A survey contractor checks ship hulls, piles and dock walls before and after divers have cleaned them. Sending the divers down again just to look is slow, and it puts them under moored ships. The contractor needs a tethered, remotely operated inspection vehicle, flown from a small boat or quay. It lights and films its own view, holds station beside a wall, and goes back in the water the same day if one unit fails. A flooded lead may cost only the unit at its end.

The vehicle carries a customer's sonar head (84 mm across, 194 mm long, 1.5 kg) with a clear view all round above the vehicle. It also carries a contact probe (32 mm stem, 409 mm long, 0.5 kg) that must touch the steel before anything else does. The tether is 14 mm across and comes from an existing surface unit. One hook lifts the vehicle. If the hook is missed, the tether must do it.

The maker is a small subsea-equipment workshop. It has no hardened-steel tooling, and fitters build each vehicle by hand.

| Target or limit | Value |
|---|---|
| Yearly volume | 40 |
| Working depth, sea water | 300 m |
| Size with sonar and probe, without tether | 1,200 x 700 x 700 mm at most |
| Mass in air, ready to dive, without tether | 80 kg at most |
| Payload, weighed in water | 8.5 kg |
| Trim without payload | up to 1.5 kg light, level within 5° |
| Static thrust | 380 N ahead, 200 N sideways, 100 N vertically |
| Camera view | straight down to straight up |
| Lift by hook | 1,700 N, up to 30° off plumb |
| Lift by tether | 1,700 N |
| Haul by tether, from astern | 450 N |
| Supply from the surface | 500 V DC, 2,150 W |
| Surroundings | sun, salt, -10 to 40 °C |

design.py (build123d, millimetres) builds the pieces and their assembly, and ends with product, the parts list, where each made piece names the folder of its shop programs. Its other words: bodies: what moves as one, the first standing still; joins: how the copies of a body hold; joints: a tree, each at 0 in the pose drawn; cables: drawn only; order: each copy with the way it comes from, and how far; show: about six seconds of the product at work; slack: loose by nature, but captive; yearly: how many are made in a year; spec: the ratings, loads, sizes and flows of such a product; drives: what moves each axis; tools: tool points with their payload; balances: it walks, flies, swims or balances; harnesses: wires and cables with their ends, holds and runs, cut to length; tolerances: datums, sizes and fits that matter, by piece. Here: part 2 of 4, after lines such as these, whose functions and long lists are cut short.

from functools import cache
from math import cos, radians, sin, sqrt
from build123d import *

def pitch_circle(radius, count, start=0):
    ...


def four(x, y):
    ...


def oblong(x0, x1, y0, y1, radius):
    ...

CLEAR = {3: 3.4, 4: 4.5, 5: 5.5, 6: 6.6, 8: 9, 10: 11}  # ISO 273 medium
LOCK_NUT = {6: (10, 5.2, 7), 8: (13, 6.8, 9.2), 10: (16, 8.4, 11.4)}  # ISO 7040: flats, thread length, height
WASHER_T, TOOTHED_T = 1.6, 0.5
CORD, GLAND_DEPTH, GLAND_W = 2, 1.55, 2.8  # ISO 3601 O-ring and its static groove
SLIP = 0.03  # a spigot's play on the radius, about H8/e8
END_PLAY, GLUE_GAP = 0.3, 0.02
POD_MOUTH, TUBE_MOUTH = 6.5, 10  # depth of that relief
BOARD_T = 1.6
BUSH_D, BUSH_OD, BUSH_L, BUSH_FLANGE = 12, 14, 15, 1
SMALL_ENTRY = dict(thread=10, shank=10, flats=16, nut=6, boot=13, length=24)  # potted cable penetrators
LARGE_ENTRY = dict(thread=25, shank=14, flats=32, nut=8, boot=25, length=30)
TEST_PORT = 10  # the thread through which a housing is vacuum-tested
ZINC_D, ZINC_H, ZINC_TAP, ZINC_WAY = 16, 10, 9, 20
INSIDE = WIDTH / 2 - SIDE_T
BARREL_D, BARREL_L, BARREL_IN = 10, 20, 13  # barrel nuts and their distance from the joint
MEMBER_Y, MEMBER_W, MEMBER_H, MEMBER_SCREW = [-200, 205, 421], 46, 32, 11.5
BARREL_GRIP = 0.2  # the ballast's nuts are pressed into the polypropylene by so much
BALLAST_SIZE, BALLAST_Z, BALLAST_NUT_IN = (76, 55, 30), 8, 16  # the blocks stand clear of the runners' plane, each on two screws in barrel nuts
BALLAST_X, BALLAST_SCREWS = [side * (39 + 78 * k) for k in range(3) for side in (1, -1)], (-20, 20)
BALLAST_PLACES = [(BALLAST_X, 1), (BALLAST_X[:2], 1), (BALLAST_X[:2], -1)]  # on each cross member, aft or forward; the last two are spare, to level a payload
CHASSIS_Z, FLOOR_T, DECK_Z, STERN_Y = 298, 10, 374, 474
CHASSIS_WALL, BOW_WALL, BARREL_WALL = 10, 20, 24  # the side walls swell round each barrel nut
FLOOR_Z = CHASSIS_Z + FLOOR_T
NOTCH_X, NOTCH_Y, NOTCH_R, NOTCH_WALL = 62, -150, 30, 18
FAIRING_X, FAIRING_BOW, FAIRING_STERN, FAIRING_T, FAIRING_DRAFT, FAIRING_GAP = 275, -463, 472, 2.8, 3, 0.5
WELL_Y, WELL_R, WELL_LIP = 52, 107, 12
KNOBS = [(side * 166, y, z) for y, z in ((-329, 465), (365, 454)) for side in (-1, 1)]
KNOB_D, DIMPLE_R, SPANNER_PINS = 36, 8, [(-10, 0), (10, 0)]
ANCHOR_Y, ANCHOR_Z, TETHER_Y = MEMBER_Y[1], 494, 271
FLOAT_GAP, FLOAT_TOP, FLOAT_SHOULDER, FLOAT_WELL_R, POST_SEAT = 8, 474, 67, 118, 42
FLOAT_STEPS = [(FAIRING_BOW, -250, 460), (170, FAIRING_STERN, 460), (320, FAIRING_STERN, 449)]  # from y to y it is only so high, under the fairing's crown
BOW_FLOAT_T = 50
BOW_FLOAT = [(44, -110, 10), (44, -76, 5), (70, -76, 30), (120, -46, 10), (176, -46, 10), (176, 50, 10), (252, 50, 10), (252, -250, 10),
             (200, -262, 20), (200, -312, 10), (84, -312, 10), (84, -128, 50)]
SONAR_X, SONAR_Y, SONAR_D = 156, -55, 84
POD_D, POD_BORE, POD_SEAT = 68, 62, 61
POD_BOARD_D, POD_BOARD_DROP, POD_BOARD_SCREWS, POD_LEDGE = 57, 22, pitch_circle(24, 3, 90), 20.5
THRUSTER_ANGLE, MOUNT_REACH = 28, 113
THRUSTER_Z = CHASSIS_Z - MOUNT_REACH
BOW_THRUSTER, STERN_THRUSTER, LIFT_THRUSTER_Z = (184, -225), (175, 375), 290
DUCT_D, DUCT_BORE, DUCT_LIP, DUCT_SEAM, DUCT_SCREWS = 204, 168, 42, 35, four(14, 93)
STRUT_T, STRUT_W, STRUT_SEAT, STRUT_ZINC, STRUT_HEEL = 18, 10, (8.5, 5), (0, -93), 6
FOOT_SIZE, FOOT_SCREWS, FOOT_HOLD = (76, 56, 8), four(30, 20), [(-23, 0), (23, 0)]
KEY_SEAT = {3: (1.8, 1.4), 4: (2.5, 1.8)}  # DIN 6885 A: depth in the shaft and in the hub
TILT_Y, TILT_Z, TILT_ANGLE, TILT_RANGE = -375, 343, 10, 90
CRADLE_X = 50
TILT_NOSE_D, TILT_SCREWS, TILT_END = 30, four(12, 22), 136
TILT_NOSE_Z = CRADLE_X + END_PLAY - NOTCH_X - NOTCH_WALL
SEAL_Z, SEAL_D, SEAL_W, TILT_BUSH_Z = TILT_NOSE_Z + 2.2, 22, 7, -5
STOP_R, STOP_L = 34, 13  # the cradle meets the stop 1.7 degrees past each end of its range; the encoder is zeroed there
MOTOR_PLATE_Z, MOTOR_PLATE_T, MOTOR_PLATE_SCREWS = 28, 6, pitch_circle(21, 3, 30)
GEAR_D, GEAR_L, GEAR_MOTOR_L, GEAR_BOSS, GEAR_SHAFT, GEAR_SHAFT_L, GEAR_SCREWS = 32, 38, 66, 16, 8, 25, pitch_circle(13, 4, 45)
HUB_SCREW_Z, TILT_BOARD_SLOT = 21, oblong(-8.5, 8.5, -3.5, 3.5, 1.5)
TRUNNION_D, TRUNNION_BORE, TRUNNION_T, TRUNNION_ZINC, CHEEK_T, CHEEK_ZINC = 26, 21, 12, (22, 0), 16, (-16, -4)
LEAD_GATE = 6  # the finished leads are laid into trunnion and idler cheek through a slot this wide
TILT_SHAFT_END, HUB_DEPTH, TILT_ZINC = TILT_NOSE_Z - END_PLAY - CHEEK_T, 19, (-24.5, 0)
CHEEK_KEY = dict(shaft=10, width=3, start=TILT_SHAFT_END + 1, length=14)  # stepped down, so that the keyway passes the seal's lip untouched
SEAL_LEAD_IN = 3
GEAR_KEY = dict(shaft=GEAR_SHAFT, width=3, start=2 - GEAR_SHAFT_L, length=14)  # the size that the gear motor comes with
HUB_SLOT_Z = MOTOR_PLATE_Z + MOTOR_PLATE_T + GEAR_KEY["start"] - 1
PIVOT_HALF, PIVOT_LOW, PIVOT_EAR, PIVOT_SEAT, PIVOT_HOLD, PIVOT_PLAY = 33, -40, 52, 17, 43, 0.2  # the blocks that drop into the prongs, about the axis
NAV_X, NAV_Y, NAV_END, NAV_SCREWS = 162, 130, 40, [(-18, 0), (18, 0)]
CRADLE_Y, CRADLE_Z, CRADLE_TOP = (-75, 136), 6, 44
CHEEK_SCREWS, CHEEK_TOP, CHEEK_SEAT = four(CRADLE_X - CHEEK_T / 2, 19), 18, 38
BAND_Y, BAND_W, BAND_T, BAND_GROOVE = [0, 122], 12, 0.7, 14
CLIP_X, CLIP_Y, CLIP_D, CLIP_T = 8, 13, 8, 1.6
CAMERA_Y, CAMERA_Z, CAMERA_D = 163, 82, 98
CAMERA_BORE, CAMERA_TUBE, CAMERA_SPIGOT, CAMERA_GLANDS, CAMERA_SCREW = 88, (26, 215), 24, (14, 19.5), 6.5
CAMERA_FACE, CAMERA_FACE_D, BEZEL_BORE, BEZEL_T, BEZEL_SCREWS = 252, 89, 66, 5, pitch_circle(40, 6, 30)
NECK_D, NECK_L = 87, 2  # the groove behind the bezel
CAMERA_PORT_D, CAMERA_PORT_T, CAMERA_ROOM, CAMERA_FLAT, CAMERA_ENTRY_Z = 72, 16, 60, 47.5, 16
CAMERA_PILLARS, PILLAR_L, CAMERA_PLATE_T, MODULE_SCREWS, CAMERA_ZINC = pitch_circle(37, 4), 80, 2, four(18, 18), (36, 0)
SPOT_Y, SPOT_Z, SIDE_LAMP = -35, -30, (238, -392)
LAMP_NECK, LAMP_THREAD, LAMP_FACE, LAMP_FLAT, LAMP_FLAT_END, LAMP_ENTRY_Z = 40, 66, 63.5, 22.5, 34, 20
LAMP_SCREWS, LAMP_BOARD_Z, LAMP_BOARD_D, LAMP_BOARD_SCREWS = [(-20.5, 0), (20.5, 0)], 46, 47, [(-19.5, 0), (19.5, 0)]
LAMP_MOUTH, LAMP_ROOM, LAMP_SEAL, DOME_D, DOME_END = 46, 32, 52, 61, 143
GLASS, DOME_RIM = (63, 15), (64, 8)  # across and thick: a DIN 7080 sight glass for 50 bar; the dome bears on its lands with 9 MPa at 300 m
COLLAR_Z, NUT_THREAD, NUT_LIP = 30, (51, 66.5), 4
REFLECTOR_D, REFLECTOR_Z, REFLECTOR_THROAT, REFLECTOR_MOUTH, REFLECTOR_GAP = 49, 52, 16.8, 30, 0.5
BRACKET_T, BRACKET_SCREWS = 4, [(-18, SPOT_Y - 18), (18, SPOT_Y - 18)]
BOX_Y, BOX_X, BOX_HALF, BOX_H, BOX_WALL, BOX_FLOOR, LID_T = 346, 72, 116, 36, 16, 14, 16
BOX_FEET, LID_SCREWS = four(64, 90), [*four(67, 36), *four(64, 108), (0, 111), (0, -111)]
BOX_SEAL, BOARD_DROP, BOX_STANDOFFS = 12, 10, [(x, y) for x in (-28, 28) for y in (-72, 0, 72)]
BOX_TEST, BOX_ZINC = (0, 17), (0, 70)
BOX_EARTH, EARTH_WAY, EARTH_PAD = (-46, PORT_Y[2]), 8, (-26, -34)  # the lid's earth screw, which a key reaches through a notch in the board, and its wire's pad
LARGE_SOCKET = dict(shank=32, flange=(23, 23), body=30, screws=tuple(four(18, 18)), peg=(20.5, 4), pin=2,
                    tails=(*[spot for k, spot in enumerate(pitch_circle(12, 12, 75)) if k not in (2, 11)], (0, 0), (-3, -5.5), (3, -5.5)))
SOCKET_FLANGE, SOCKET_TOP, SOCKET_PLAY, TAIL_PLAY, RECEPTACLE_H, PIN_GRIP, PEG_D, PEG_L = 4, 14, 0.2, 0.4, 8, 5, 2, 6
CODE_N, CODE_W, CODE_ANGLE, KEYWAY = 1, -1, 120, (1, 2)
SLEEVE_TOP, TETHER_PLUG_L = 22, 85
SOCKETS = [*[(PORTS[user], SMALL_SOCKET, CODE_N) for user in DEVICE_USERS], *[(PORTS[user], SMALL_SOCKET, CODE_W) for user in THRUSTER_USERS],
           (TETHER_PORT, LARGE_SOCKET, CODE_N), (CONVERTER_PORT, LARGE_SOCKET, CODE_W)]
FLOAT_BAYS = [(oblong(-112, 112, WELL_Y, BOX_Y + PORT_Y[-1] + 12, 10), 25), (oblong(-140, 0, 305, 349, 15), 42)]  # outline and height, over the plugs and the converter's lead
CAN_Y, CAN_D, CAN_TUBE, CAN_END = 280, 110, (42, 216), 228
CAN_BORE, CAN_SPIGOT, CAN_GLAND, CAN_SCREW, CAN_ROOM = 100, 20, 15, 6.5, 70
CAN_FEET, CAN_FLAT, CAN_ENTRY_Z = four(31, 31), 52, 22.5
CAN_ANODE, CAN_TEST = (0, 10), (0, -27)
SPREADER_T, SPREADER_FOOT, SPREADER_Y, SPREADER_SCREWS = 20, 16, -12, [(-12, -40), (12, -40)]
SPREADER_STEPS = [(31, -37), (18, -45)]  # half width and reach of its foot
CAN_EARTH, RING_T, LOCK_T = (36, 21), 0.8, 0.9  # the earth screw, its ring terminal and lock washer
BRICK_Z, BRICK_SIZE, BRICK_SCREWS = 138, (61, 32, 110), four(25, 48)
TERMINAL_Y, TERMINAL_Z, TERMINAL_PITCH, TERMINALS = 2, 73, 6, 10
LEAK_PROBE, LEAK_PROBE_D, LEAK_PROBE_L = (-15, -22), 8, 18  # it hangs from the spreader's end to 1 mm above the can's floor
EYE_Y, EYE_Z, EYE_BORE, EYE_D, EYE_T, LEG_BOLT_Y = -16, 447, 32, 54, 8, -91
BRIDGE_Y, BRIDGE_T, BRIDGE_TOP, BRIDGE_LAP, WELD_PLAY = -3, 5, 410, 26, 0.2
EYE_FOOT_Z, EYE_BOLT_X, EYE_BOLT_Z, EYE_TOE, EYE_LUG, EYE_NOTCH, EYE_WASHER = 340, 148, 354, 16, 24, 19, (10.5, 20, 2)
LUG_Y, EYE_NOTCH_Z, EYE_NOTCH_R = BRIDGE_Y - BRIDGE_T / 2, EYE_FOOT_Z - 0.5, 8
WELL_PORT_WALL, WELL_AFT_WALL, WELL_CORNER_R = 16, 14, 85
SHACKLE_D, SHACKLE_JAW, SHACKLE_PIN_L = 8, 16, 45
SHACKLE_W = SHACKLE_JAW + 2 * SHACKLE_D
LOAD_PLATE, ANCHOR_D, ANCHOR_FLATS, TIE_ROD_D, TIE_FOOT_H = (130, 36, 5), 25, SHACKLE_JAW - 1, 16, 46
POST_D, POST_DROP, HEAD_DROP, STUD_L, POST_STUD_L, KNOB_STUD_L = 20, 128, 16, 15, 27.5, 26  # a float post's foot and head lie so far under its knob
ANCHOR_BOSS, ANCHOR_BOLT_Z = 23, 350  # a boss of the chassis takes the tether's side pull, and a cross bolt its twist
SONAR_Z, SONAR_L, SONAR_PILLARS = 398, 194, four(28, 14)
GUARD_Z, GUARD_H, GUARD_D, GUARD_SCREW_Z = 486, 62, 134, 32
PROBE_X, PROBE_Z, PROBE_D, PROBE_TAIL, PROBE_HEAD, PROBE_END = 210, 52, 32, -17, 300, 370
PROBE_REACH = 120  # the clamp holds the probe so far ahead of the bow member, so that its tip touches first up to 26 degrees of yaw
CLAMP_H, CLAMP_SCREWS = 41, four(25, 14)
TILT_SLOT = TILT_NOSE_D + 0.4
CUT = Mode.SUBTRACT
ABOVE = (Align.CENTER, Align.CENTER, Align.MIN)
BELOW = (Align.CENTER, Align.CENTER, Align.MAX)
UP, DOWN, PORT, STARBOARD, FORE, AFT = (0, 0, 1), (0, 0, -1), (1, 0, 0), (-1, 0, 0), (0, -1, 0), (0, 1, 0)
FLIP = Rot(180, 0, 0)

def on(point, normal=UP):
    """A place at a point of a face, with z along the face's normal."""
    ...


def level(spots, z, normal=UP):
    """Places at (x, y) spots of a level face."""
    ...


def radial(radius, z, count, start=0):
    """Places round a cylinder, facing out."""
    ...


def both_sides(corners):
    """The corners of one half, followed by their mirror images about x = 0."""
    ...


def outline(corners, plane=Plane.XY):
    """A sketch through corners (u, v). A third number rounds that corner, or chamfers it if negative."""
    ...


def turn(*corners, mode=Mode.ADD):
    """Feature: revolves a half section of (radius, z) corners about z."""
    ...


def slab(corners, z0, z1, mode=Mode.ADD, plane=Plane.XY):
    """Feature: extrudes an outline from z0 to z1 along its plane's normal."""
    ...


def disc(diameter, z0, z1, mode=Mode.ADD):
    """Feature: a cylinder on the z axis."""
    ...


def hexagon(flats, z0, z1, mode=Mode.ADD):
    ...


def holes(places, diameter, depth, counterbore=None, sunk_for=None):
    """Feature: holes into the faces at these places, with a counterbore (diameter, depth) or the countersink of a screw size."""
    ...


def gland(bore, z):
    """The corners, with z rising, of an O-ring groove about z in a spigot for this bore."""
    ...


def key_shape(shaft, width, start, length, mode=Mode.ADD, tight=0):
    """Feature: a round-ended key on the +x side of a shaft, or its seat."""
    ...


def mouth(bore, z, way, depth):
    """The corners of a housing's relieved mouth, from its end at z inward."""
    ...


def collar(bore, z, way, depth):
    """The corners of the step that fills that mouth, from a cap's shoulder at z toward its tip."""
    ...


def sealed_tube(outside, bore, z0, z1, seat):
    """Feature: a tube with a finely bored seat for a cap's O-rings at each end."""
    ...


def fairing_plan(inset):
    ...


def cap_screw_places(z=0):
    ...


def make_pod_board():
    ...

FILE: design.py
def make_shaft_seal():
    shaft, outer = BUSH_D / 2 - 0.1, SEAL_D / 2
    with BuildPart() as seal:  # its lip faces the sea
        turn((outer, SEAL_Z, -0.4), (outer, SEAL_Z + SEAL_W, -0.4), (shaft + 1.5, SEAL_Z + SEAL_W), (shaft, SEAL_Z + 2), (shaft + 1.5, SEAL_Z + 0.5),
             (shaft + 2.5, SEAL_Z + 1), (shaft + 2.3, SEAL_Z + 5), (outer - 1.3, SEAL_Z + 5), (outer - 1.3, SEAL_Z))
    return seal.part


def make_tilt_shaft():
    """Keyed at both ends. Its hub lies between the bush and a washer, which takes the sea's 340 N off the gear motor."""
    hub, top, half = TILT_BUSH_Z + BUSH_FLANGE + END_PLAY, MOTOR_PLATE_Z - WASHER_T, GEAR_KEY["width"] / 2
    seat, land, step = CHEEK_KEY["shaft"] / 2 - 0.01, BUSH_D / 2 - SLIP, TILT_SHAFT_END + CHEEK_T
    with BuildPart() as shaft:
        turn((0, TILT_SHAFT_END), (seat, TILT_SHAFT_END, -0.5), (seat, step), (land, step + SEAL_LEAD_IN, 2), (land, hub), (9, hub), (9, top, -0.5), (0, top))
        holes([on((0, 0, top))], GEAR_SHAFT, HUB_DEPTH)
        holes([on((0, 9, HUB_SCREW_Z), AFT)], 4, 7)
        slab(oblong(-half, half, HUB_SLOT_Z, top + 5, half - 0.05), 0, 10, CUT, Plane.YZ)
        key_shape(**CHEEK_KEY, mode=CUT)
    return shaft.part


def make_motor_plate():
    top, bore, pilot, edge = MOTOR_PLATE_Z + MOTOR_PLATE_T, CLEAR[GEAR_SHAFT] / 2, GEAR_BOSS / 2 + 0.05, POD_SEAT / 2 - SLIP
    with BuildPart() as plate:
        turn((bore, MOTOR_PLATE_Z), (edge, MOTOR_PLATE_Z, -0.5), (edge, top, -0.5), (pilot, top, -0.5), (pilot, top - 2.5), (bore, top - 2.5))
        holes(level(MOTOR_PLATE_SCREWS, top), CLEAR[4], MOTOR_PLATE_T)
        holes(level(GEAR_SCREWS, MOTOR_PLATE_Z, DOWN), CLEAR[3], MOTOR_PLATE_T, sunk_for=3)
        holes(level(POD_BOARD_SCREWS, top), 3, MOTOR_PLATE_T)
    return plate.part


def make_gear_motor():
    """Gearbox, motor and encoder, from the gearbox's face."""
    with BuildPart() as motor:
        turn((0, -2), (GEAR_BOSS / 2, -2), (GEAR_BOSS / 2, 0), (GEAR_D / 2, 0, -0.4), (GEAR_D / 2, GEAR_L, -0.4), (15, GEAR_L), (15, GEAR_MOTOR_L - 6, 1),
             (13, GEAR_MOTOR_L - 6), (13, GEAR_MOTOR_L, 1), (0, GEAR_MOTOR_L))
        holes(level(GEAR_SCREWS, 0, DOWN), 3, 7)
        disc(GEAR_SHAFT + 0.2, -2, 7, CUT)
    return motor.part


def make_gear_motor_shaft():
    radius = GEAR_SHAFT / 2 - 0.01
    with BuildPart() as shaft:
        turn((0, -GEAR_SHAFT_L), (radius, -GEAR_SHAFT_L, -0.4), (radius, 7), (0, 7))
        key_shape(**GEAR_KEY, mode=CUT, tight=0.02)  # P9
    return shaft.part


def make_tilt_board():
    with BuildPart() as board:  # the motor's plug comes up through the slot
        add(make_pod_board())
        slab(TILT_BOARD_SLOT, 0, BOARD_T, CUT)
    return board.part


def make_trunnion():
    with BuildPart() as trunnion:
        turn((TRUNNION_BORE / 2, TILT_SHAFT_END, 1.2), (TRUNNION_D / 2 - 0.08, TILT_SHAFT_END, -0.5), (TRUNNION_D / 2 - 0.08, TILT_NOSE_Z), (TILT_NOSE_D / 2, TILT_NOSE_Z), (TILT_NOSE_D / 2, 0),
             (31, 0, -0.5), (31, TRUNNION_T, -0.5), (TRUNNION_BORE / 2, TRUNNION_T, 3))
        holes(level(TILT_SCREWS, TRUNNION_T), 5, TRUNNION_T)
        holes(level([TRUNNION_ZINC], TRUNNION_T), 4, ZINC_TAP)
        slab(oblong(-POD_D, 0, -LEAD_GATE / 2, LEAD_GATE / 2, 0), TILT_SHAFT_END, TRUNNION_T, CUT)  # faces down, where the pivot block shuts it
    return trunnion.part


@cache
def make_pivot_block():
    """Takes the tilt drive or the trunnion on the bench, and drops into a prong's wall. Lies flat about the axis, with y up."""
    top, slot = DECK_Z - TILT_Z, TILT_SLOT / 2
    with BuildPart() as block:
        slab(both_sides([(PIVOT_HALF, PIVOT_LOW, -2), (PIVOT_HALF, PIVOT_SEAT), (PIVOT_EAR, PIVOT_SEAT, -1), (PIVOT_EAR, top)]), 0, NOTCH_WALL)
        for side in (1, -1):  # reliefs under the ears
            slab(oblong(side * (PIVOT_HALF - 4), side * PIVOT_EAR, PIVOT_SEAT - 8, PIVOT_SEAT, 3.5), 0, NOTCH_WALL, CUT)
        slab(oblong(-slot, slot, -slot, 2 * top, slot - 0.2), 0, NOTCH_WALL, CUT)
        holes(level([(x, y) for y, x in TILT_SCREWS], NOTCH_WALL), CLEAR[5], NOTCH_WALL)
        holes([on((0, -STOP_R, NOTCH_WALL))], 6, NOTCH_WALL)
        holes([on((side * PIVOT_HOLD, top, NOTCH_WALL / 2), AFT) for side in (1, -1)], CLEAR[5], top - PIVOT_SEAT, (10, 5.5))
    return block.part


def make_navigation_housing():
    ledge = NAV_END - POD_BOARD_DROP
    with BuildPart() as housing:
        turn((0, 0), (POD_D / 2, 0, -1), (POD_D / 2, NAV_END, -0.4), *mouth(POD_BORE, NAV_END, -1, POD_MOUTH), (POD_BORE / 2, ledge), (POD_LEDGE, ledge), (POD_LEDGE, ledge - 3), (0, ledge - 3))
        holes(level(POD_BOARD_SCREWS, ledge), 3, 9)
        holes(level(NAV_SCREWS, 0, DOWN), 6, 11.5)
        holes([FLIP], 4, ZINC_TAP)
        holes(cap_screw_places(NAV_END), CLEAR[3], 5, sunk_for=3)
    return housing.part


def make_depth_sensor():
    with BuildPart() as sensor:
        turn((0, -8), (5, -8, -0.8), (5, 0), (6, 0), (6, 10, -1), (2, 10), (2, 8), (0, 8))
        hexagon(16, 0, 6)
    return sensor.part


# ---------------------------------------------------------------- cradle
def make_cradle():
    with BuildPart() as cradle:
        slab(oblong(-CRADLE_X, CRADLE_X, *CRADLE_Y, 6), CRADLE_Z, CRADLE_TOP)
        holes([on((0, CAMERA_Y, CAMERA_Z), AFT)], CAMERA_D, CAMERA_FACE)
        with Locations(*[(0, y, CRADLE_Z) for y in BAND_Y]):
            Box(3 * CRADLE_X, BAND_W + 1, 2 * BAND_GROOVE, mode=CUT)
        for side in (1, -1):  # seats of the cheeks
            slab(oblong(side * (CRADLE_X - CHEEK_T - 3), side * 2 * CRADLE_X, -29, 29, 5.5), CRADLE_Z, CHEEK_TOP, CUT)
        holes(level(CHEEK_SCREWS, CRADLE_TOP), CLEAR[5], CRADLE_TOP, (10.5, CRADLE_TOP - CHEEK_SEAT))
        holes(level([*BRACKET_SCREWS, (CLIP_X, CLIP_Y)], CRADLE_Z, DOWN), 4, 14)
    return cradle.part


def cheek(bore):
    """Feature: a cheek lying flat, with y toward the cradle."""
    slab([(26, CHEEK_TOP), (-26, CHEEK_TOP), (-26, -20, 18), (26, -20, 18)], 0, CHEEK_T)
    holes([on((0, 0, CHEEK_T))], bore, CHEEK_T)
    holes([on((y, CHEEK_TOP, CHEEK_T / 2), AFT) for _, y in CHEEK_SCREWS[1:3]], 5, 13.5)


def make_drive_cheek():
    shaft, width = CHEEK_KEY["shaft"], CHEEK_KEY["width"]
    with BuildPart() as part:
        cheek(shaft)
        slab(oblong(-width / 2, width / 2, -shaft / 2 - KEY_SEAT[width][1], 0, 0), 0, CHEEK_T, CUT)
        holes([on((0, -20, CHEEK_T / 2), FORE)], 6, 17)  # the set screw bears on the key
        holes(level([CHEEK_ZINC], 0, DOWN), 4, ZINC_TAP)
    return part.part


def make_idler_cheek():
    with BuildPart() as part:
        cheek(TRUNNION_D)
        slab(oblong(-LEAD_GATE / 2, LEAD_GATE / 2, 0, CHEEK_TOP, 0), 0, CHEEK_T, CUT)  # the cradle shuts it
    return part.part


@cache
def make_band():
    """A worm-drive band as it lies round camera and cradle, with y up."""
    with BuildPart() as band:
        with BuildSketch():
            for grow, mode in ((BAND_T, Mode.ADD), (0, CUT)):
                with Locations((0, CAMERA_Z)):
                    Circle(CAMERA_D / 2 + grow, mode=mode)
                Polygon(*both_sides([(CRADLE_X + grow, CRADLE_Z + BAND_GROOVE - grow), (CRADLE_X + grow, CRADLE_TOP), (CAMERA_D / 2 + grow, CAMERA_Z)]), align=None, mode=mode)
        extrude(amount=BAND_W / 2, both=True)
        with Locations(on((0, CAMERA_Z + CAMERA_D / 2 + 4.8, 0), PORT)):
            Cylinder(4.5, 18)
            Cylinder(3.5, 16, align=ABOVE)
    return band.part


def make_cable_clip():
    """A P-clip under a face: its loop lies along x, and the screw goes through the tab."""
    with BuildPart() as clip:
        slab(oblong(-5, 5, 0, CLIP_Y + 5, 0), -CLIP_T, 0)
        with Locations(on((0, 0, -CRADLE_Z), PORT)):
            Cylinder(CLIP_D / 2 + 1.5, 10)
            Cylinder(CLIP_D / 2, 10, mode=CUT)
        holes([on((0, CLIP_Y, 0))], CLEAR[4], CLIP_T)
    return clip.part


# ---------------------------------------------------------------- camera
def camera_screw_places(z):
    return radial(CAMERA_D / 2, z, 3, 90)


def make_camera_tube():
    back, front = CAMERA_TUBE
    with BuildPart() as tube:
        sealed_tube(CAMERA_D, CAMERA_BORE, back, front, CAMERA_SPIGOT + 2)
        holes([*camera_screw_places(back + CAMERA_SCREW), *camera_screw_places(front - CAMERA_SCREW)], CLEAR[4], 7, sunk_for=4)
    return tube.part


def make_camera_cap():
    joint, spigot, outer = CAMERA_TUBE[0], CAMERA_BORE / 2 - SLIP, CAMERA_D / 2
    end = joint + CAMERA_SPIGOT
    with BuildPart() as cap:
        turn((0, 0), (outer, 0, 5), (outer, joint, -0.4), *collar(CAMERA_BORE, joint, 1, TUBE_MOUTH), *[c for z in CAMERA_GLANDS for c in gland(CAMERA_BORE, joint + z)], (spigot, end, -1),
             (CAMERA_ROOM / 2, end, -1), (CAMERA_ROOM / 2, 9), (0, 9))
        slab(oblong(-outer, outer, -CAMERA_D, -CAMERA_FLAT, 0), 0, joint, CUT)
        holes([on((0, -CAMERA_FLAT, CAMERA_ENTRY_Z), FORE)], SMALL_ENTRY["thread"], 20)
        holes(camera_screw_places(joint + CAMERA_SCREW), 4, 15)
        holes(level(CAMERA_PILLARS, end), 3, 8.5)
        holes([FLIP], TEST_PORT, 12)
        holes(level([CAMERA_ZINC], 0, DOWN), 4, ZINC_TAP)
    return cap.part


def make_camera_nose():
    joint, spigot, outer, seat = CAMERA_TUBE[1], CAMERA_BORE / 2 - SLIP, CAMERA_D / 2, CAMERA_FACE - CAMERA_PORT_T
    neck = CAMERA_FACE - NECK_L
    with BuildPart() as nose:
        turn((35, joint - CAMERA_SPIGOT, -1), (spigot, joint - CAMERA_SPIGOT, -1), *[c for z in CAMERA_GLANDS[::-1] for c in gland(CAMERA_BORE, joint - z)],
             *collar(CAMERA_BORE, joint, -1, TUBE_MOUTH)[::-1],
             (outer, joint, -0.4), (outer, joint + 14, 40), (CAMERA_FACE_D / 2, neck), (NECK_D / 2, neck), (NECK_D / 2, CAMERA_FACE),
             (CAMERA_PORT_D / 2, CAMERA_FACE, -0.8), (CAMERA_PORT_D / 2, seat), (CAMERA_ROOM / 2, seat), (CAMERA_ROOM / 2, joint - 10), (35, joint - 13))
        holes(camera_screw_places(joint - CAMERA_SCREW), 4, 15)
        holes(level(BEZEL_SCREWS, CAMERA_FACE), 3, 9.5)
    return nose.part


def make_camera_window():
    back, edge = CAMERA_FACE - CAMERA_PORT_T, CAMERA_PORT_D / 2 - SLIP
    with BuildPart() as port:
        turn((0, back), (edge, back, -0.8), *gland(CAMERA_PORT_D, back + 5), (edge, CAMERA_FACE - 0.1, -0.5), (0, CAMERA_FACE - 0.1))
    return port.part


def make_camera_bezel():
    top = CAMERA_FACE + BEZEL_T
    with BuildPart() as bezel:
        turn((BEZEL_BORE / 2, CAMERA_FACE), (CAMERA_FACE_D / 2, CAMERA_FACE), (CAMERA_FACE_D / 2, top, -0.5), (BEZEL_BORE / 2, top, -2.5))
        holes(level(BEZEL_SCREWS, top), CLEAR[3], BEZEL_T, sunk_for=3)
    return bezel.part


def make_camera_plate():
    with BuildPart() as plate:
        disc(CAMERA_BORE - 4, 0, CAMERA_PLATE_T)
        disc(26, 0, CAMERA_PLATE_T, CUT)
        holes(level([*CAMERA_PILLARS, *MODULE_SCREWS], CAMERA_PLATE_T), CLEAR[3], CAMERA_PLATE_T)
    return plate.part


def make_camera_module():
    with BuildPart() as module:
        slab(oblong(-24, 24, -24, 24, 4), 0, 56)
        turn((0, 56), (23, 56), (23, 86), (28, 90), (28, 101), (25, 101), (16, 96), (0, 98))
        holes(level(MODULE_SCREWS, 0, DOWN), 3, 8)
        slab(oblong(-7.1, 7.1, -2.4, 2.4, 0), 0, 5, CUT)  # JST PH socket
    return module.part


# ---------------------------------------------------------------- lamps
@cache
def make_lamp_body():
    outer, seat, floor = LAMP_THREAD / 2, REFLECTOR_D / 2 + 0.1, ZINC_TAP + 3
    with BuildPart() as body:
        turn((0, 0), (25, 0, -0.5), (25, LAMP_NECK), (outer - 1.2, LAMP_NECK, -1), (outer - 1.2, 49), (outer, 50.2), (outer, LAMP_FACE, -1.2),
             (seat, LAMP_FACE), (seat, REFLECTOR_Z), (24, REFLECTOR_Z), (24, LAMP_BOARD_Z), (LAMP_ROOM / 2, LAMP_BOARD_Z), (LAMP_ROOM / 2, floor), (0, floor))
        turn(*oblong(LAMP_SEAL / 2, LAMP_SEAL / 2 + GLAND_W, LAMP_FACE - GLAND_DEPTH, LAMP_FACE, 0), mode=CUT)  # the glass bears on both sides of this groove
        slab(oblong(-outer, outer, LAMP_FLAT, outer, 0), 0, LAMP_FLAT_END, CUT)
        holes([on((0, LAMP_FLAT, LAMP_ENTRY_Z), AFT)], SMALL_ENTRY["thread"], 9)
        holes(level(LAMP_SCREWS, 0, DOWN), 4, 13)
        holes([FLIP], 4, ZINC_TAP)
        holes(level(LAMP_BOARD_SCREWS, LAMP_BOARD_Z), 3, 9)
    return body.part


@cache
def make_lamp_board():
    with BuildPart() as board:
        disc(LAMP_BOARD_D, 0, BOARD_T)
        holes(level(LAMP_BOARD_SCREWS, BOARD_T), 3.2, BOARD_T)
    return board.part


def make_reflector():
    """Its snout reaches down round the LEDs, between the board's other parts; 87% of the light leaves, in a beam 57 degrees wide."""
    throat, foot, top = REFLECTOR_THROAT / 2, LAMP_BOARD_Z + BOARD_T + REFLECTOR_GAP, LAMP_FACE - END_PLAY
    with BuildPart() as reflector:
        turn((throat, foot), (throat + 1, foot), (throat + 2.5, REFLECTOR_Z), (REFLECTOR_D / 2, REFLECTOR_Z), (REFLECTOR_D / 2, top), (REFLECTOR_MOUTH / 2, top), (throat, foot + 0.5))
    return reflector.part


def make_lamp_glass():
    diameter, thickness = GLASS
    with BuildPart() as glass:
        turn((0, LAMP_FACE), (diameter / 2, LAMP_FACE, -0.5), (diameter / 2, LAMP_FACE + thickness, -0.5), (0, LAMP_FACE + thickness))
    return glass.part


def lamp_nut(outside, start, glass, mouth):
    """Feature: a ring with an M66 x 1.5 thread whose lip draws the glass onto the lamp's O-ring."""
    thread, pilot, lip, (first, last) = LAMP_THREAD / 2, glass[0] / 2 + 0.2, LAMP_FACE + glass[1], NUT_THREAD
    turn((thread + 0.3, start), (outside / 2, start, -0.5), (outside / 2, lip + NUT_LIP, 2), (mouth / 2, lip + NUT_LIP, -1), (mouth / 2, lip), (pilot, lip), (pilot, last + 4),
         (thread + 0.3, last + 4), (thread + 0.3, last), (thread, last), (thread, first), (thread + 0.3, first))


def make_lamp_bezel():
    with BuildPart() as bezel:
        lamp_nut(70, 49, GLASS, LAMP_MOUTH)
    return bezel.part


@cache
def make_lamp_collar():
    with BuildPart() as collar:
        lamp_nut(74, COLLAR_Z, DOME_RIM, DOME_D + 0.4)
    return collar.part


@cache
def make_lamp_dome():
    outer, inner, rim = DOME_D / 2, 22.5, LAMP_FACE + DOME_RIM[1]
    with BuildPart() as dome:
        turn((inner, LAMP_FACE), (DOME_RIM[0] / 2, LAMP_FACE), (DOME_RIM[0] / 2, rim, -0.4), (outer, rim), (outer, DOME_END, outer - 1), (0, DOME_END),
             (0, DOME_END - 11), (12, DOME_END - 11), (inner, DOME_END - 19, 20))
    return dome.part


def make_lamp_bracket():
    """An angle under the cradle, in the cradle's coordinates."""
    back, low, front = SPOT_Y + BRACKET_T, SPOT_Z - 16, SPOT_Y - 28
    with BuildPart() as bracket:
        slab([(front, CRADLE_Z), (back, CRADLE_Z, 2 * BRACKET_T), (back, low), (SPOT_Y, low), (SPOT_Y, CRADLE_Z - BRACKET_T, BRACKET_T), (front, CRADLE_Z - BRACKET_T)], -28, 28, plane=Plane.YZ)
        holes([*level(BRACKET_SCREWS, CRADLE_Z), *[on((x, back, SPOT_Z), AFT) for x, _ in LAMP_SCREWS]], CLEAR[4], BRACKET_T)
        holes([on((0, back, SPOT_Z), AFT)], ZINC_WAY, BRACKET_T)
    return bracket.part


# ---------------------------------------------------------------- junction box
def box_plan(inset):
    return oblong(inset - BOX_X, BOX_X - inset, inset - BOX_HALF, BOX_HALF - inset, 26 - inset if inset else 10)


def port_place(port, z=0):
    """The place of a socket, with x toward its master keyway and along the plug's lead."""
    x, y, heading = port
    return Pos(x, y, z) * Rot(0, 0, heading)


def socket_spots(what, z):
    """The places of all sockets' screws or tails."""
    return [port_place(port, z) * Pos(*spot) for port, size, _ in SOCKETS for spot in size[what]]


def make_junction_box():
    with BuildPart() as box:
        slab(box_plan(0), 0, BOX_H)
        slab(box_plan(BOX_SEAL - GLAND_W / 2), BOX_H - GLAND_DEPTH, BOX_H, CUT)
        slab(box_plan(BOX_SEAL + GLAND_W / 2), BOX_H - GLAND_DEPTH, BOX_H)
        slab(box_plan(BOX_WALL), BOX_FLOOR, BOX_H, CUT)
        holes(level(LID_SCREWS, BOX_H), 4, 12)
        holes(level(BOX_FEET, 0, DOWN), 6, 14)
        holes(level([BOX_ZINC], 0, DOWN), 4, ZINC_TAP)
    return box.part


def make_box_seal():
    with BuildPart() as seal:
        path = outline(box_plan(BOX_SEAL)).wire()
        with BuildSketch(Plane(path @ 0, z_dir=path % 0)):
            Circle(CORD / 2)
        sweep(path=path)
    return seal.part


def make_junction_lid():
    with BuildPart() as lid:
        slab(box_plan(0), 0, LID_T)
        holes(level(LID_SCREWS, LID_T), CLEAR[4], LID_T)
        for port, size, code in SOCKETS:
            holes([port_place(port, LID_T)], size["shank"] + SOCKET_PLAY, LID_T)
            holes([port_place(port, LID_T) * Pos(size["peg"][0], code * size["peg"][1])], PEG_D + 0.1, PEG_L + 0.5)
        holes(socket_spots("screws", LID_T), 4, 10.5)
        holes(level([BOX_TEST], LID_T), TEST_PORT, LID_T)
        holes(level(BOX_STANDOFFS, 0, DOWN), 3, 8)
        holes(level([BOX_EARTH], 0, DOWN), 4, 9.5)
    return lid.part


def make_junction_board():
    x, y = BOX_EARTH
    with BuildPart() as board:
        slab(box_plan(BOX_WALL + 2), 0, BOARD_T)
        slab(oblong(-BOX_X, x + EARTH_WAY, y - EARTH_WAY, y + EARTH_WAY, 3), 0, BOARD_T, CUT)
        holes(level(BOX_STANDOFFS, BOARD_T), 3.2, BOARD_T)
        holes(level([EARTH_PAD], BOARD_T), 2.2, BOARD_T)
        for port, size, _ in SOCKETS:
            holes([port_place(port, BOARD_T) * Pos(*tail) for tail in size["tails"]], size["pin"] + TAIL_PLAY, BOARD_T)
    return board.part


def shell_keys(body, code, play, mode):
    """Feature: the two keyways of a socket's shell, or the keys of its plug."""
    depth, width = KEYWAY
    for angle in (0, code * CODE_ANGLE):
        with Locations(Rot(0, 0, angle) * Pos(body / 2, 0, SOCKET_TOP)):
            Box(2 * depth - play, width - play, SOCKET_TOP - SOCKET_FLANGE - 1, align=BELOW, mode=mode)


@cache
def make_socket(code, shank, flange, body, screws, peg, pin, tails):
    """A flanged bulkhead socket with pins at its back."""
    with BuildPart() as socket:
        turn((0, -LID_T), (shank / 2, -LID_T, -0.5), (shank / 2, 0), (body / 2, SOCKET_FLANGE), (body / 2, SOCKET_TOP, -0.5), (0, SOCKET_TOP))
        slab(oblong(-flange[0], flange[0], -flange[1], flange[1], 5), 0, SOCKET_FLANGE)
        holes(level(screws, SOCKET_FLANGE), CLEAR[4], SOCKET_FLANGE)
        shell_keys(body, code, 0, CUT)
        with Locations((peg[0], code * peg[1])):
            Cylinder(PEG_D / 2, PEG_L, align=BELOW)
        with Locations(*level(tails, -LID_T)):
            Cylinder(pin / 2, BOARD_DROP - RECEPTACLE_H + PIN_GRIP, align=BELOW)
    return socket.part


@cache
def make_receptacle(shank, pin, tails):
    """Soldered into the junction board; funnels lead a socket's pins into its spring contacts, which float 0.5 mm."""
    with BuildPart() as receptacle:
        disc(shank, 0, RECEPTACLE_H)
        with Locations(*level(tails, RECEPTACLE_H)):
            CounterSinkHole(pin / 2, pin / 2 + 0.8, PIN_GRIP + 1, 90)
        with Locations(*level(tails, 0)):
            Cylinder(pin / 2, BOARD_T + 1, align=BELOW)
    return receptacle.part


def locking_sleeve(body, top, code):
    """Feature: a plug's fluted sleeve, and the keyed bore for its socket's shell."""
    outer = body / 2 + 3.5
    turn((body / 2, SOCKET_FLANGE + 1), (outer, SOCKET_FLANGE + 1), (outer, top, -1), (0, top), (0, SOCKET_TOP), (body / 2, SOCKET_TOP))
    holes(level(pitch_circle(outer + 1.2, body // 2 + 2), top), 4, top - SOCKET_FLANGE - 3)
    shell_keys(body, code, 0.2, Mode.ADD)


@cache
def make_angled_plug(code, body, height, reach):
    with BuildPart() as plug:
        locking_sleeve(body, SLEEVE_TOP, code)
        turn((0, SLEEVE_TOP), (body / 2 + 2, SLEEVE_TOP), (body / 2 + 2, height + body / 2 + 2, 2), (0, height + body / 2 + 2))
        with Locations(on((0, 0, height), PORT)):
            Cone(0.3 * body + 2, 0.3 * body + 1.2, reach, align=ABOVE)
    return plug.part


def make_tether_plug():
    """Its long locking sleeve is turned through the fairing's hand hole."""
    sleeve = TETHER_PLUG_L - 12
    with BuildPart() as plug:
        locking_sleeve(LARGE_SOCKET["body"], sleeve, CODE_N)
        turn((0, sleeve), (11, sleeve), (8.5, TETHER_PLUG_L), (0, TETHER_PLUG_L))
    return plug.part


# ---------------------------------------------------------------- power converter
def can_screw_places(z):
    return radial(CAN_D / 2, z, 3, 90)


def make_converter_can():
    top, bottom = CAN_TUBE
    with BuildPart() as can:
        sealed_tube(CAN_D, CAN_BORE, top, bottom, CAN_SPIGOT + 6)
        holes([*can_screw_places(top + CAN_SCREW), *can_screw_places(bottom - CAN_SCREW)], CLEAR[4], 7, sunk_for=4)
    return can.part


def make_converter_head():
    joint, spigot, outer = CAN_TUBE[0], CAN_BORE / 2 - SLIP, CAN_D / 2
    with BuildPart() as head:
        turn((0, 0), (outer, 0, -1), (outer, joint, -0.4), *collar(CAN_BORE, joint, 1, TUBE_MOUTH), *gland(CAN_BORE, joint + CAN_GLAND), (spigot, joint + CAN_SPIGOT, -1),
             (CAN_ROOM / 2, joint + CAN_SPIGOT, -1), (CAN_ROOM / 2, 9), (0, 9))
        slab(oblong(-CAN_D, -CAN_FLAT, -outer, outer, 0), 0, joint, CUT)
        holes([on((-CAN_FLAT, 0, CAN_ENTRY_Z), STARBOARD)], LARGE_ENTRY["thread"], 22)
        holes(can_screw_places(joint + CAN_SCREW), 4, 15)
        holes(level(CAN_FEET, 0, DOWN), 6, 14)
        holes(level([*SPREADER_SCREWS, CAN_EARTH], joint + CAN_SPIGOT), 4, 12)
    return head.part


def make_converter_base():
    joint, spigot, outer = CAN_TUBE[1], CAN_BORE / 2 - SLIP, CAN_D / 2
    with BuildPart() as base:
        turn((0, joint - 4), (CAN_ROOM / 2, joint - 4), (CAN_ROOM / 2, joint - CAN_SPIGOT, -1), (spigot, joint - CAN_SPIGOT, -1), *gland(CAN_BORE, joint - CAN_GLAND),
             *collar(CAN_BORE, joint, -1, TUBE_MOUTH)[::-1],
             (outer, joint, -0.4), (outer, CAN_END, 4), (0, CAN_END))
        holes(can_screw_places(joint - CAN_SCREW), 4, 15)
        holes(level([CAN_ANODE], CAN_END), 6, 11.5)
        holes(level([CAN_TEST], CAN_END), TEST_PORT, 20)
    return base.part

def make_heat_spreader():
    """Leads the module's 65 W into the head and the sea, with about 45 K of rise; both faces take thermal paste."""
    seat, back, end = CAN_TUBE[0] + CAN_SPIGOT, SPREADER_Y - SPREADER_T, BRICK_Z + BRICK_SIZE[2] / 2
    with BuildPart() as spreader:
        slab(oblong(-SPREADER_STEPS[0][0], SPREADER_STEPS[0][0], back, SPREADER_Y, 0), seat, end)
        for half, reach in SPREADER_STEPS:
            slab(oblong(-half, half, reach, back, 0), seat, seat + SPREADER_FOOT)
        holes(level(SPREADER_SCREWS, seat + SPREADER_FOOT), CLEAR[4], SPREADER_FOOT)
        holes([on((x, SPREADER_Y, BRICK_Z + z), AFT) for x, z in BRICK_SCREWS], CLEAR[4], SPREADER_T)
        holes(level([LEAK_PROBE], end), 4, 10)
    return spreader.part


def make_leak_probe():
    with BuildPart() as probe:
        turn((0, -6), (2, -6, -0.4), (2, 0), (LEAK_PROBE_D / 2, 0), (LEAK_PROBE_D / 2, LEAK_PROBE_L, 1), (0, LEAK_PROBE_L))
    return probe.part


def make_converter_module():
    width, height, length = BRICK_SIZE
    with BuildPart() as module:
        slab(oblong(-width / 2, width / 2, SPREADER_Y, SPREADER_Y + height, 1), BRICK_Z - length / 2, BRICK_Z + length / 2)
        holes([on((x, SPREADER_Y, BRICK_Z + z), FORE) for x, z in BRICK_SCREWS], 4, 12)
        slab(oblong(-30, 30, TERMINAL_Y - 7, TERMINAL_Y + 9, 1), TERMINAL_Z, BRICK_Z - length / 2)
        holes([on(((k - (TERMINALS - 1) / 2) * TERMINAL_PITCH, TERMINAL_Y + 9, TERMINAL_Z + 5), AFT) for k in range(TERMINALS)], 3.5, 3)
    return module.part


@cache
def make_anode(diameter, height, screw):
    with BuildPart() as anode:
        turn((CLEAR[screw] / 2, 0), (diameter / 2, 0), (0.46 * diameter, height, height / 4), (CLEAR[screw] / 2, height))
    return anode.part


# ---------------------------------------------------------------- lifting gear and the fairing's fasteners
def make_load_plate():
    length, width, thickness = LOAD_PLATE
    with BuildPart() as plate:
        slab(oblong(-length / 2, length / 2, -width / 2, width / 2, 8), 0, thickness)
        disc(CLEAR[10], 0, thickness, CUT)
    return plate.part


def make_tether_post():
    """Stands on the load plate; the tether's shackle is bolted to its head."""
    pin, shank, deck, outer = ANCHOR_Z - CHASSIS_Z, ANCHOR_D / 2 - 0.1, DECK_Z - CHASSIS_Z + 2, ANCHOR_D / 2
    with BuildPart() as post:
        turn((0, 0), (shank, 0, -1), (shank, deck), (outer, deck + 1), (outer, pin + outer, 6), (0, pin + outer))
        for side in (1, -1):
            slab(oblong(side * ANCHOR_FLATS / 2, side * ANCHOR_D, -outer, outer, 0), pin - outer, pin + outer, CUT)
        holes([on((outer, 0, pin), PORT)], 8.5, ANCHOR_D)
        holes([on((outer, 0, ANCHOR_BOLT_Z - CHASSIS_Z), PORT)], CLEAR[6], ANCHOR_D)
        holes([FLIP], 10, 23)
    return post.part


def make_tie_rod():
    height = CHASSIS_Z - LOAD_PLATE[2] - MEMBER_H - TIE_FOOT_H
    tip = height + LOAD_PLATE[2] + STUD_L
    with BuildPart() as rod:
        turn((0, 0), (TIE_ROD_D / 2, 0, -0.5), (TIE_ROD_D / 2, height), (5, height), (5, tip, -1.2), (0, tip))
        holes([on((0, 0, 0), DOWN)], 8, 17)
        with Locations((TIE_ROD_D / 2, 0, 30), (-TIE_ROD_D / 2, 0, 30)):  # flats for a 13 mm spanner
            Box(3, TIE_ROD_D, 16, mode=CUT)
    return rod.part


def make_tie_foot():
    """A gusset lying flat, with y up."""
    with BuildPart() as foot:
        slab(both_sides([(58, 0), (58, 10, 4), (12, TIE_FOOT_H, 4)]), -10, 10)
        holes(level([(-27, 16), (27, 16)], 10), 13, 20)
        holes([on((0, TIE_FOOT_H, 0), AFT)], CLEAR[8], TIE_FOOT_H)
    return foot.part


def make_eye_bridge():
    """A gable that stands edge-on to the flow in the well, with its feet under the fairing's skirt. Lies flat, with y up"""
    toe, half = EYE_BOLT_X + EYE_TOE, (EYE_T + WELD_PLAY) / 2
    with BuildPart() as bridge:
        slab([*both_sides([(70, EYE_FOOT_Z, 60), (toe, EYE_FOOT_Z, 12), (toe, DECK_Z - 4, 12), (84, DECK_Z - 4, 30), (14, BRIDGE_TOP + 2, 10)]), (0, BRIDGE_TOP - 40, 40)], 0, BRIDGE_T)
        slab(oblong(-half, half, BRIDGE_TOP, EYE_Z, 0), 0, BRIDGE_T, CUT)  # locates the eye for welding
        holes(level(both_sides([(EYE_BOLT_X, EYE_BOLT_Z)]), BRIDGE_T), CLEAR[10], BRIDGE_T)
    return bridge.part


def make_lifting_eye():
    """Stands along the keel, so that a hook goes in athwartships, clear of the motor. Lies flat: x is the vehicle's y, y its height"""
    aft, fore, top, toe, heel = EYE_Y + EYE_D / 2, EYE_Y - EYE_D / 2, EYE_Z + EYE_D / 2, LEG_BOLT_Y - EYE_TOE, BRIDGE_TOP - BRIDGE_LAP
    half = (BRIDGE_T + WELD_PLAY) / 2
    with BuildPart() as eye:
        slab([(aft - 3, heel, 4), (aft, BRIDGE_TOP + 15, 40), (aft, top, EYE_D / 2 - 1), (fore, top, EYE_D / 2 - 1), (fore, DECK_Z - 4, 16), (toe, DECK_Z - 4, 12), (toe, EYE_FOOT_Z, 12),
              (fore + 6, EYE_FOOT_Z, 30), (EYE_Y - 1, heel, 4)], 0, EYE_T)
        slab(oblong(BRIDGE_Y - half, BRIDGE_Y + half, heel, BRIDGE_TOP, 0), 0, EYE_T, CUT)
        holes([on((EYE_Y, EYE_Z, EYE_T))], EYE_BORE, EYE_T)
        holes([on((LEG_BOLT_Y, EYE_BOLT_Z, EYE_T))], CLEAR[10], EYE_T)
    return eye.part


def make_shackle():
    """A D shackle with its pin along x through the origin, to the trade's sizes: jaw 2 d, inside length 4 d."""
    leg, reach = (SHACKLE_JAW + SHACKLE_D) / 2, 5 * SHACKLE_D
    with BuildPart() as shackle:
        with BuildLine() as bow:
            FilletPolyline((-leg, 0), (-leg, reach), (leg, reach), (leg, 0), radius=leg - 0.5)
        with BuildSketch(Plane((-leg, 0, 0), z_dir=AFT)):
            Circle(SHACKLE_D / 2 - 0.1)
        sweep(path=bow.wire())
        with Locations(on((-leg, 0, 0), PORT), on((leg, 0, 0), PORT)):
            Cylinder(SHACKLE_D, SHACKLE_D)
        holes([on((SHACKLE_W / 2, 0, 0), PORT)], SHACKLE_D + 0.4, SHACKLE_W)
    return shackle.part


def make_shackle_pin():
    with BuildPart() as pin:
        turn((0, -SHACKLE_PIN_L), (SHACKLE_D / 2, -SHACKLE_PIN_L, -0.8), (SHACKLE_D / 2, 0), (0, 0))
        hexagon(LOCK_NUT[8][0], 0, 5.3)
    return pin.part


@cache
def make_float_post():
    """Its head holds the float down and carries the fairing"""
    head, top = POST_DROP - HEAD_DROP, POST_DROP - FAIRING_T
    with BuildPart() as post:
        turn((0, -POST_STUD_L), (6, -POST_STUD_L, -1.3), (6, -3.5), (4.8, -3.5), (4.8, 0), (POST_D / 2, 0), (POST_D / 2, head), (19.5, head), (19.5, top, -1), (0, top))
        holes([on((0, 0, top))], 10, 29)
        holes(level(SPANNER_PINS, top), 4.2, 6)
    return post.part


@cache
def make_fairing_knob():
    with BuildPart() as knob:
        turn((0, -KNOB_STUD_L), (5, -KNOB_STUD_L, -1.2), (5, -3), (3.9, -3), (3.9, 0), (KNOB_D / 2, 0), (KNOB_D / 2, 6, 1.5), (0, 6))
        holes(level(SPANNER_PINS, 6), 4.2, 3)
    return knob.part


def make_float():
    """Rigid foam, hollowed over the junction box"""
    height = FLOAT_TOP - DECK_Z
    with BuildPart() as foam:
        slab(fairing_plan(FLOAT_GAP), DECK_Z, FLOAT_TOP)
        chamfer(foam.faces().sort_by(Axis.Z)[-1].edges(), FLOAT_SHOULDER)
        for y0, y1, z in FLOAT_STEPS:
            slab(oblong(-INSIDE, INSIDE, y0, y1, 0), z, FLOAT_TOP, CUT)
        for bay, depth in FLOAT_BAYS:
            slab(bay, DECK_Z, DECK_Z + depth, CUT)
        holes(level([(0, WELL_Y)], FLOAT_TOP), 2 * FLOAT_WELL_R, height)
        slab(oblong(-42, 42, WELL_Y, TETHER_Y + 76, 35), DECK_Z, FLOAT_TOP, CUT)  # for the tether post and the large plugs
        slab(oblong(0, INSIDE, TILT_Y - 20, TILT_Y + 20, 0), DECK_Z, DECK_Z + 5, CUT)  # over the tilt drive
        for x, y, z in KNOBS:
            holes([on((x, y, FLOAT_TOP))], POST_D + 2, height, (POST_SEAT, FLOAT_TOP - z + HEAD_DROP))
        holes(level([(SONAR_X, SONAR_Y)], FLOAT_TOP), SONAR_D + 6, height)
        holes(level([(NAV_X, NAV_Y)], FLOAT_TOP), 32, height)
    return foam.part


def make_bow_float():
    """Bonded under the float, it fills the tray above the leads, over the payload"""
    with BuildPart() as foam:
        slab(both_sides(BOW_FLOAT), DECK_Z - BOW_FLOAT_T, DECK_Z)
        holes(level([(SONAR_X, SONAR_Y)], DECK_Z), SONAR_D + 6, BOW_FLOAT_T)
    return foam.part


# ---------------------------------------------------------------- sonar and probe
def make_sonar():
    with BuildPart() as sonar:
        turn((0, -24), (5, -24), (7, 0), (SONAR_D / 2, 0, -1), (SONAR_D / 2, SONAR_L, 6), (0, SONAR_L))
        holes(level(SONAR_PILLARS, 0, DOWN), 6, 14)
    return sonar.part


def make_sonar_guard():
    """A collar that ends below the sonar's window."""
    bore = SONAR_D / 2 + 0.2
    with BuildPart() as guard:
        turn((bore, 0, -1), (GUARD_D / 2, 0), (GUARD_D / 2, GUARD_H, 9), (bore, GUARD_H))
        holes([on((0, -GUARD_D / 2, GUARD_SCREW_Z), FORE)], 10, 30)
    return guard.part


def make_probe_stem():
    with BuildPart() as stem:
        turn((0, PROBE_TAIL), (PROBE_D / 2, PROBE_TAIL, -2), (PROBE_D / 2, PROBE_HEAD), (0, PROBE_HEAD))
    return stem.part


def make_probe_head():
    with BuildPart() as head:
        turn((0, PROBE_HEAD), (24, PROBE_HEAD, 3), (24, PROBE_END, 6), (0, PROBE_END))
        with Locations(on((0, 16, PROBE_HEAD + 26), (0, 1, -1))):  # the lead's boot
            Cone(8, 4, 32, align=ABOVE)
    return head.part


def make_probe_tip():
    with BuildPart() as tip:
        turn((0, PROBE_END), (12, PROBE_END), (12, PROBE_END + 4, -1), (6, PROBE_END + 4), (6, PROBE_END + 10), (0.4, PROBE_END + 22), (0, PROBE_END + 22))
    return tip.part


def make_probe_clamp():
    """Lies flat about the probe's axis, with y up."""
    foot = MEMBER_H - PROBE_Z
    with BuildPart() as clamp:
        slab([(32, foot), (32, foot + CLAMP_H, 2), (-32, foot + CLAMP_H, 2), (-32, foot)], -MEMBER_W / 2 - PROBE_REACH, MEMBER_W / 2)
        holes([on((0, 0, MEMBER_W / 2))], 10, MEMBER_W + PROBE_REACH, (PROBE_D + 0.2, MEMBER_W / 2 - PROBE_TAIL))  # the stem's tail bears on the floor when the probe is stabbed
        holes([on((x, foot + CLAMP_H, z - PROBE_REACH), AFT) for x, z in CLAMP_SCREWS], CLEAR[5], CLAMP_H, (9.5, 22))
        holes([on((-32, 0, 0), STARBOARD)], 6, 18)
    return clamp.part


# ---------------------------------------------------------------- cross members and chassis
def ballast_nuts(places, face):
    return [(x + offset, face * (MEMBER_W / 2 - BALLAST_NUT_IN)) for x in places for offset in BALLAST_SCREWS]


def member(places, face):
    """Feature: a cross member with two barrel nuts at each end, and two for each ballast block, which are pressed in so that they stay when it is off."""
    Box(2 * INSIDE, MEMBER_W, MEMBER_H, align=ABOVE)
    holes(level(four(INSIDE - BARREL_IN, MEMBER_SCREW), MEMBER_H), BARREL_D + 0.2, (MEMBER_H + BARREL_L) / 2)
    holes([on((x, y, MEMBER_H / 2), (x, 0, 0)) for x, y in four(INSIDE, MEMBER_SCREW)], CLEAR[6], BARREL_WALL)
    holes(level(ballast_nuts(places, face), MEMBER_H), BARREL_D - BARREL_GRIP, (MEMBER_H + BARREL_L) / 2)
    holes([on((x, face * MEMBER_W / 2, MEMBER_H / 2), (0, face, 0)) for x, _ in ballast_nuts(places, face)], CLEAR[6], BALLAST_NUT_IN + 11)


def make_bow_member():
    with BuildPart() as bar:
        member(*BALLAST_PLACES[0])
        holes(level([(PROBE_X + x, y) for x, y in CLAMP_SCREWS], MEMBER_H), 5, 15)
        holes([on((x, -MEMBER_W / 2, MEMBER_H / 2), FORE) for x in (-247, -84, 84, 247)], CLEAR[8], MEMBER_W)  # for tools
    return bar.part


def make_middle_member():
    with BuildPart() as bar:
        member(*BALLAST_PLACES[1])
        holes([on((0, 0, 0), DOWN)], CLEAR[8], MEMBER_H, (18, 11))
    return bar.part


def make_stern_member():
    with BuildPart() as bar:
        member(*BALLAST_PLACES[2])
    return bar.part


THRUSTERS = [*[Pos(side * x, y, THRUSTER_Z) * Rot(0, 0, side * toe * THRUSTER_ANGLE) * Rot(90, 0, 0) for (x, y), toe in ((BOW_THRUSTER, -1), (STERN_THRUSTER, 1)) for side in (1, -1)],
             Pos(0, WELL_Y, LIFT_THRUSTER_Z) * Rot(0, 0, -90)]
FOOT = Pos(0, MOUNT_REACH, DUCT_LIP + STRUT_T / 2) * Rot(-90, 0, 0)
MOUNT_SCREWS = [thruster * FOOT * Pos(x, y, FLOOR_T) for thruster in THRUSTERS[:4] for x, y in FOOT_SCREWS]
WELL_SCREWS = [THRUSTERS[4] * FOOT * Pos(x, y, WELL_PORT_WALL) for x, y in FOOT_SCREWS]
PIVOTS = [Pos(side * (NOTCH_X + NOTCH_WALL), TILT_Y, TILT_Z) * Rot(0, side * 90, 0) for side in (1, -1)]
PIVOT_SCREWS = [pivot * on((x, y, -NOTCH_WALL), DOWN) for pivot in PIVOTS for x, y in TILT_SCREWS]
STOP = PIVOTS[0] * on((STOP_R, 0, -NOTCH_WALL), DOWN)
PIVOT_HOLDS = [(x, TILT_Y + y) for x, y in four(NOTCH_X + NOTCH_WALL / 2, PIVOT_HOLD)]
EYE_BOLTS = [*[on((side * EYE_BOLT_X, LUG_Y - EYE_LUG, EYE_BOLT_Z), FORE) for side in (1, -1)], on((EYE_T / 2 + EYE_LUG, LEG_BOLT_Y, EYE_BOLT_Z), PORT)]
ANCHOR_BOLT, ANCHOR_NUT = [on((side * ANCHOR_BOSS, ANCHOR_Y, ANCHOR_BOLT_Z), (side, 0, 0)) for side in (-1, 1)]
SIDE_LAMPS = [Pos(side * SIDE_LAMP[0], SIDE_LAMP[1], CHASSIS_Z) * Rot(0, 0, -side * 90) * FLIP for side in (1, -1)]
SIDE_LAMP_SCREWS = [lamp * on((x, y, -FLOOR_T), DOWN) for lamp in SIDE_LAMPS for x, y in LAMP_SCREWS]
BOX_SCREWS = level([(x, BOX_Y + y) for x, y in BOX_FEET], CHASSIS_Z, DOWN)
CAN_SCREWS = level([(x, CAN_Y + y) for x, y in CAN_FEET], FLOOR_Z)
NAV_FEET = level([(NAV_X + x, NAV_Y + y) for x, y in NAV_SCREWS], CHASSIS_Z, DOWN)
SONAR_FEET = level([(SONAR_X + x, SONAR_Y + y) for x, y in SONAR_PILLARS], CHASSIS_Z, DOWN)
CHASSIS_NOTCHES = {  # outline and floor
    "notch for the eye's bridge": (oblong(-EYE_BOLT_X - EYE_TOE, EYE_BOLT_X + EYE_TOE, LUG_Y, LUG_Y + EYE_NOTCH - EYE_NOTCH_R, 0), EYE_NOTCH_Z),
    "notch for the eye's leg": (oblong(EYE_T / 2 - EYE_NOTCH, EYE_T / 2, LEG_BOLT_Y - EYE_TOE, BRIDGE_Y, 0), EYE_NOTCH_Z),
    **{f"{name} pivot block's {part}": (oblong(side * (NOTCH_X - 10), side * (NOTCH_X + NOTCH_WALL + 10), TILT_Y - half - PIVOT_PLAY, TILT_Y + half + PIVOT_PLAY, 9.5), TILT_Z + z)
       for name, side in (("port", 1), ("starboard", -1)) for part, half, z in (("seat", PIVOT_EAR + 0.3, PIVOT_SEAT), ("notch", PIVOT_HALF, PIVOT_LOW - 0.5))},
}


def well_plan(grow):
    """The vertical thruster's well, with a flat wall to port for its foot."""
    reach = MOUNT_REACH + grow
    return [(reach, WELL_Y - reach, reach - 45), (reach, WELL_Y + reach, reach - 45), (-reach, WELL_Y + reach, reach - 5), (-reach, WELL_Y - reach, reach - 5)]
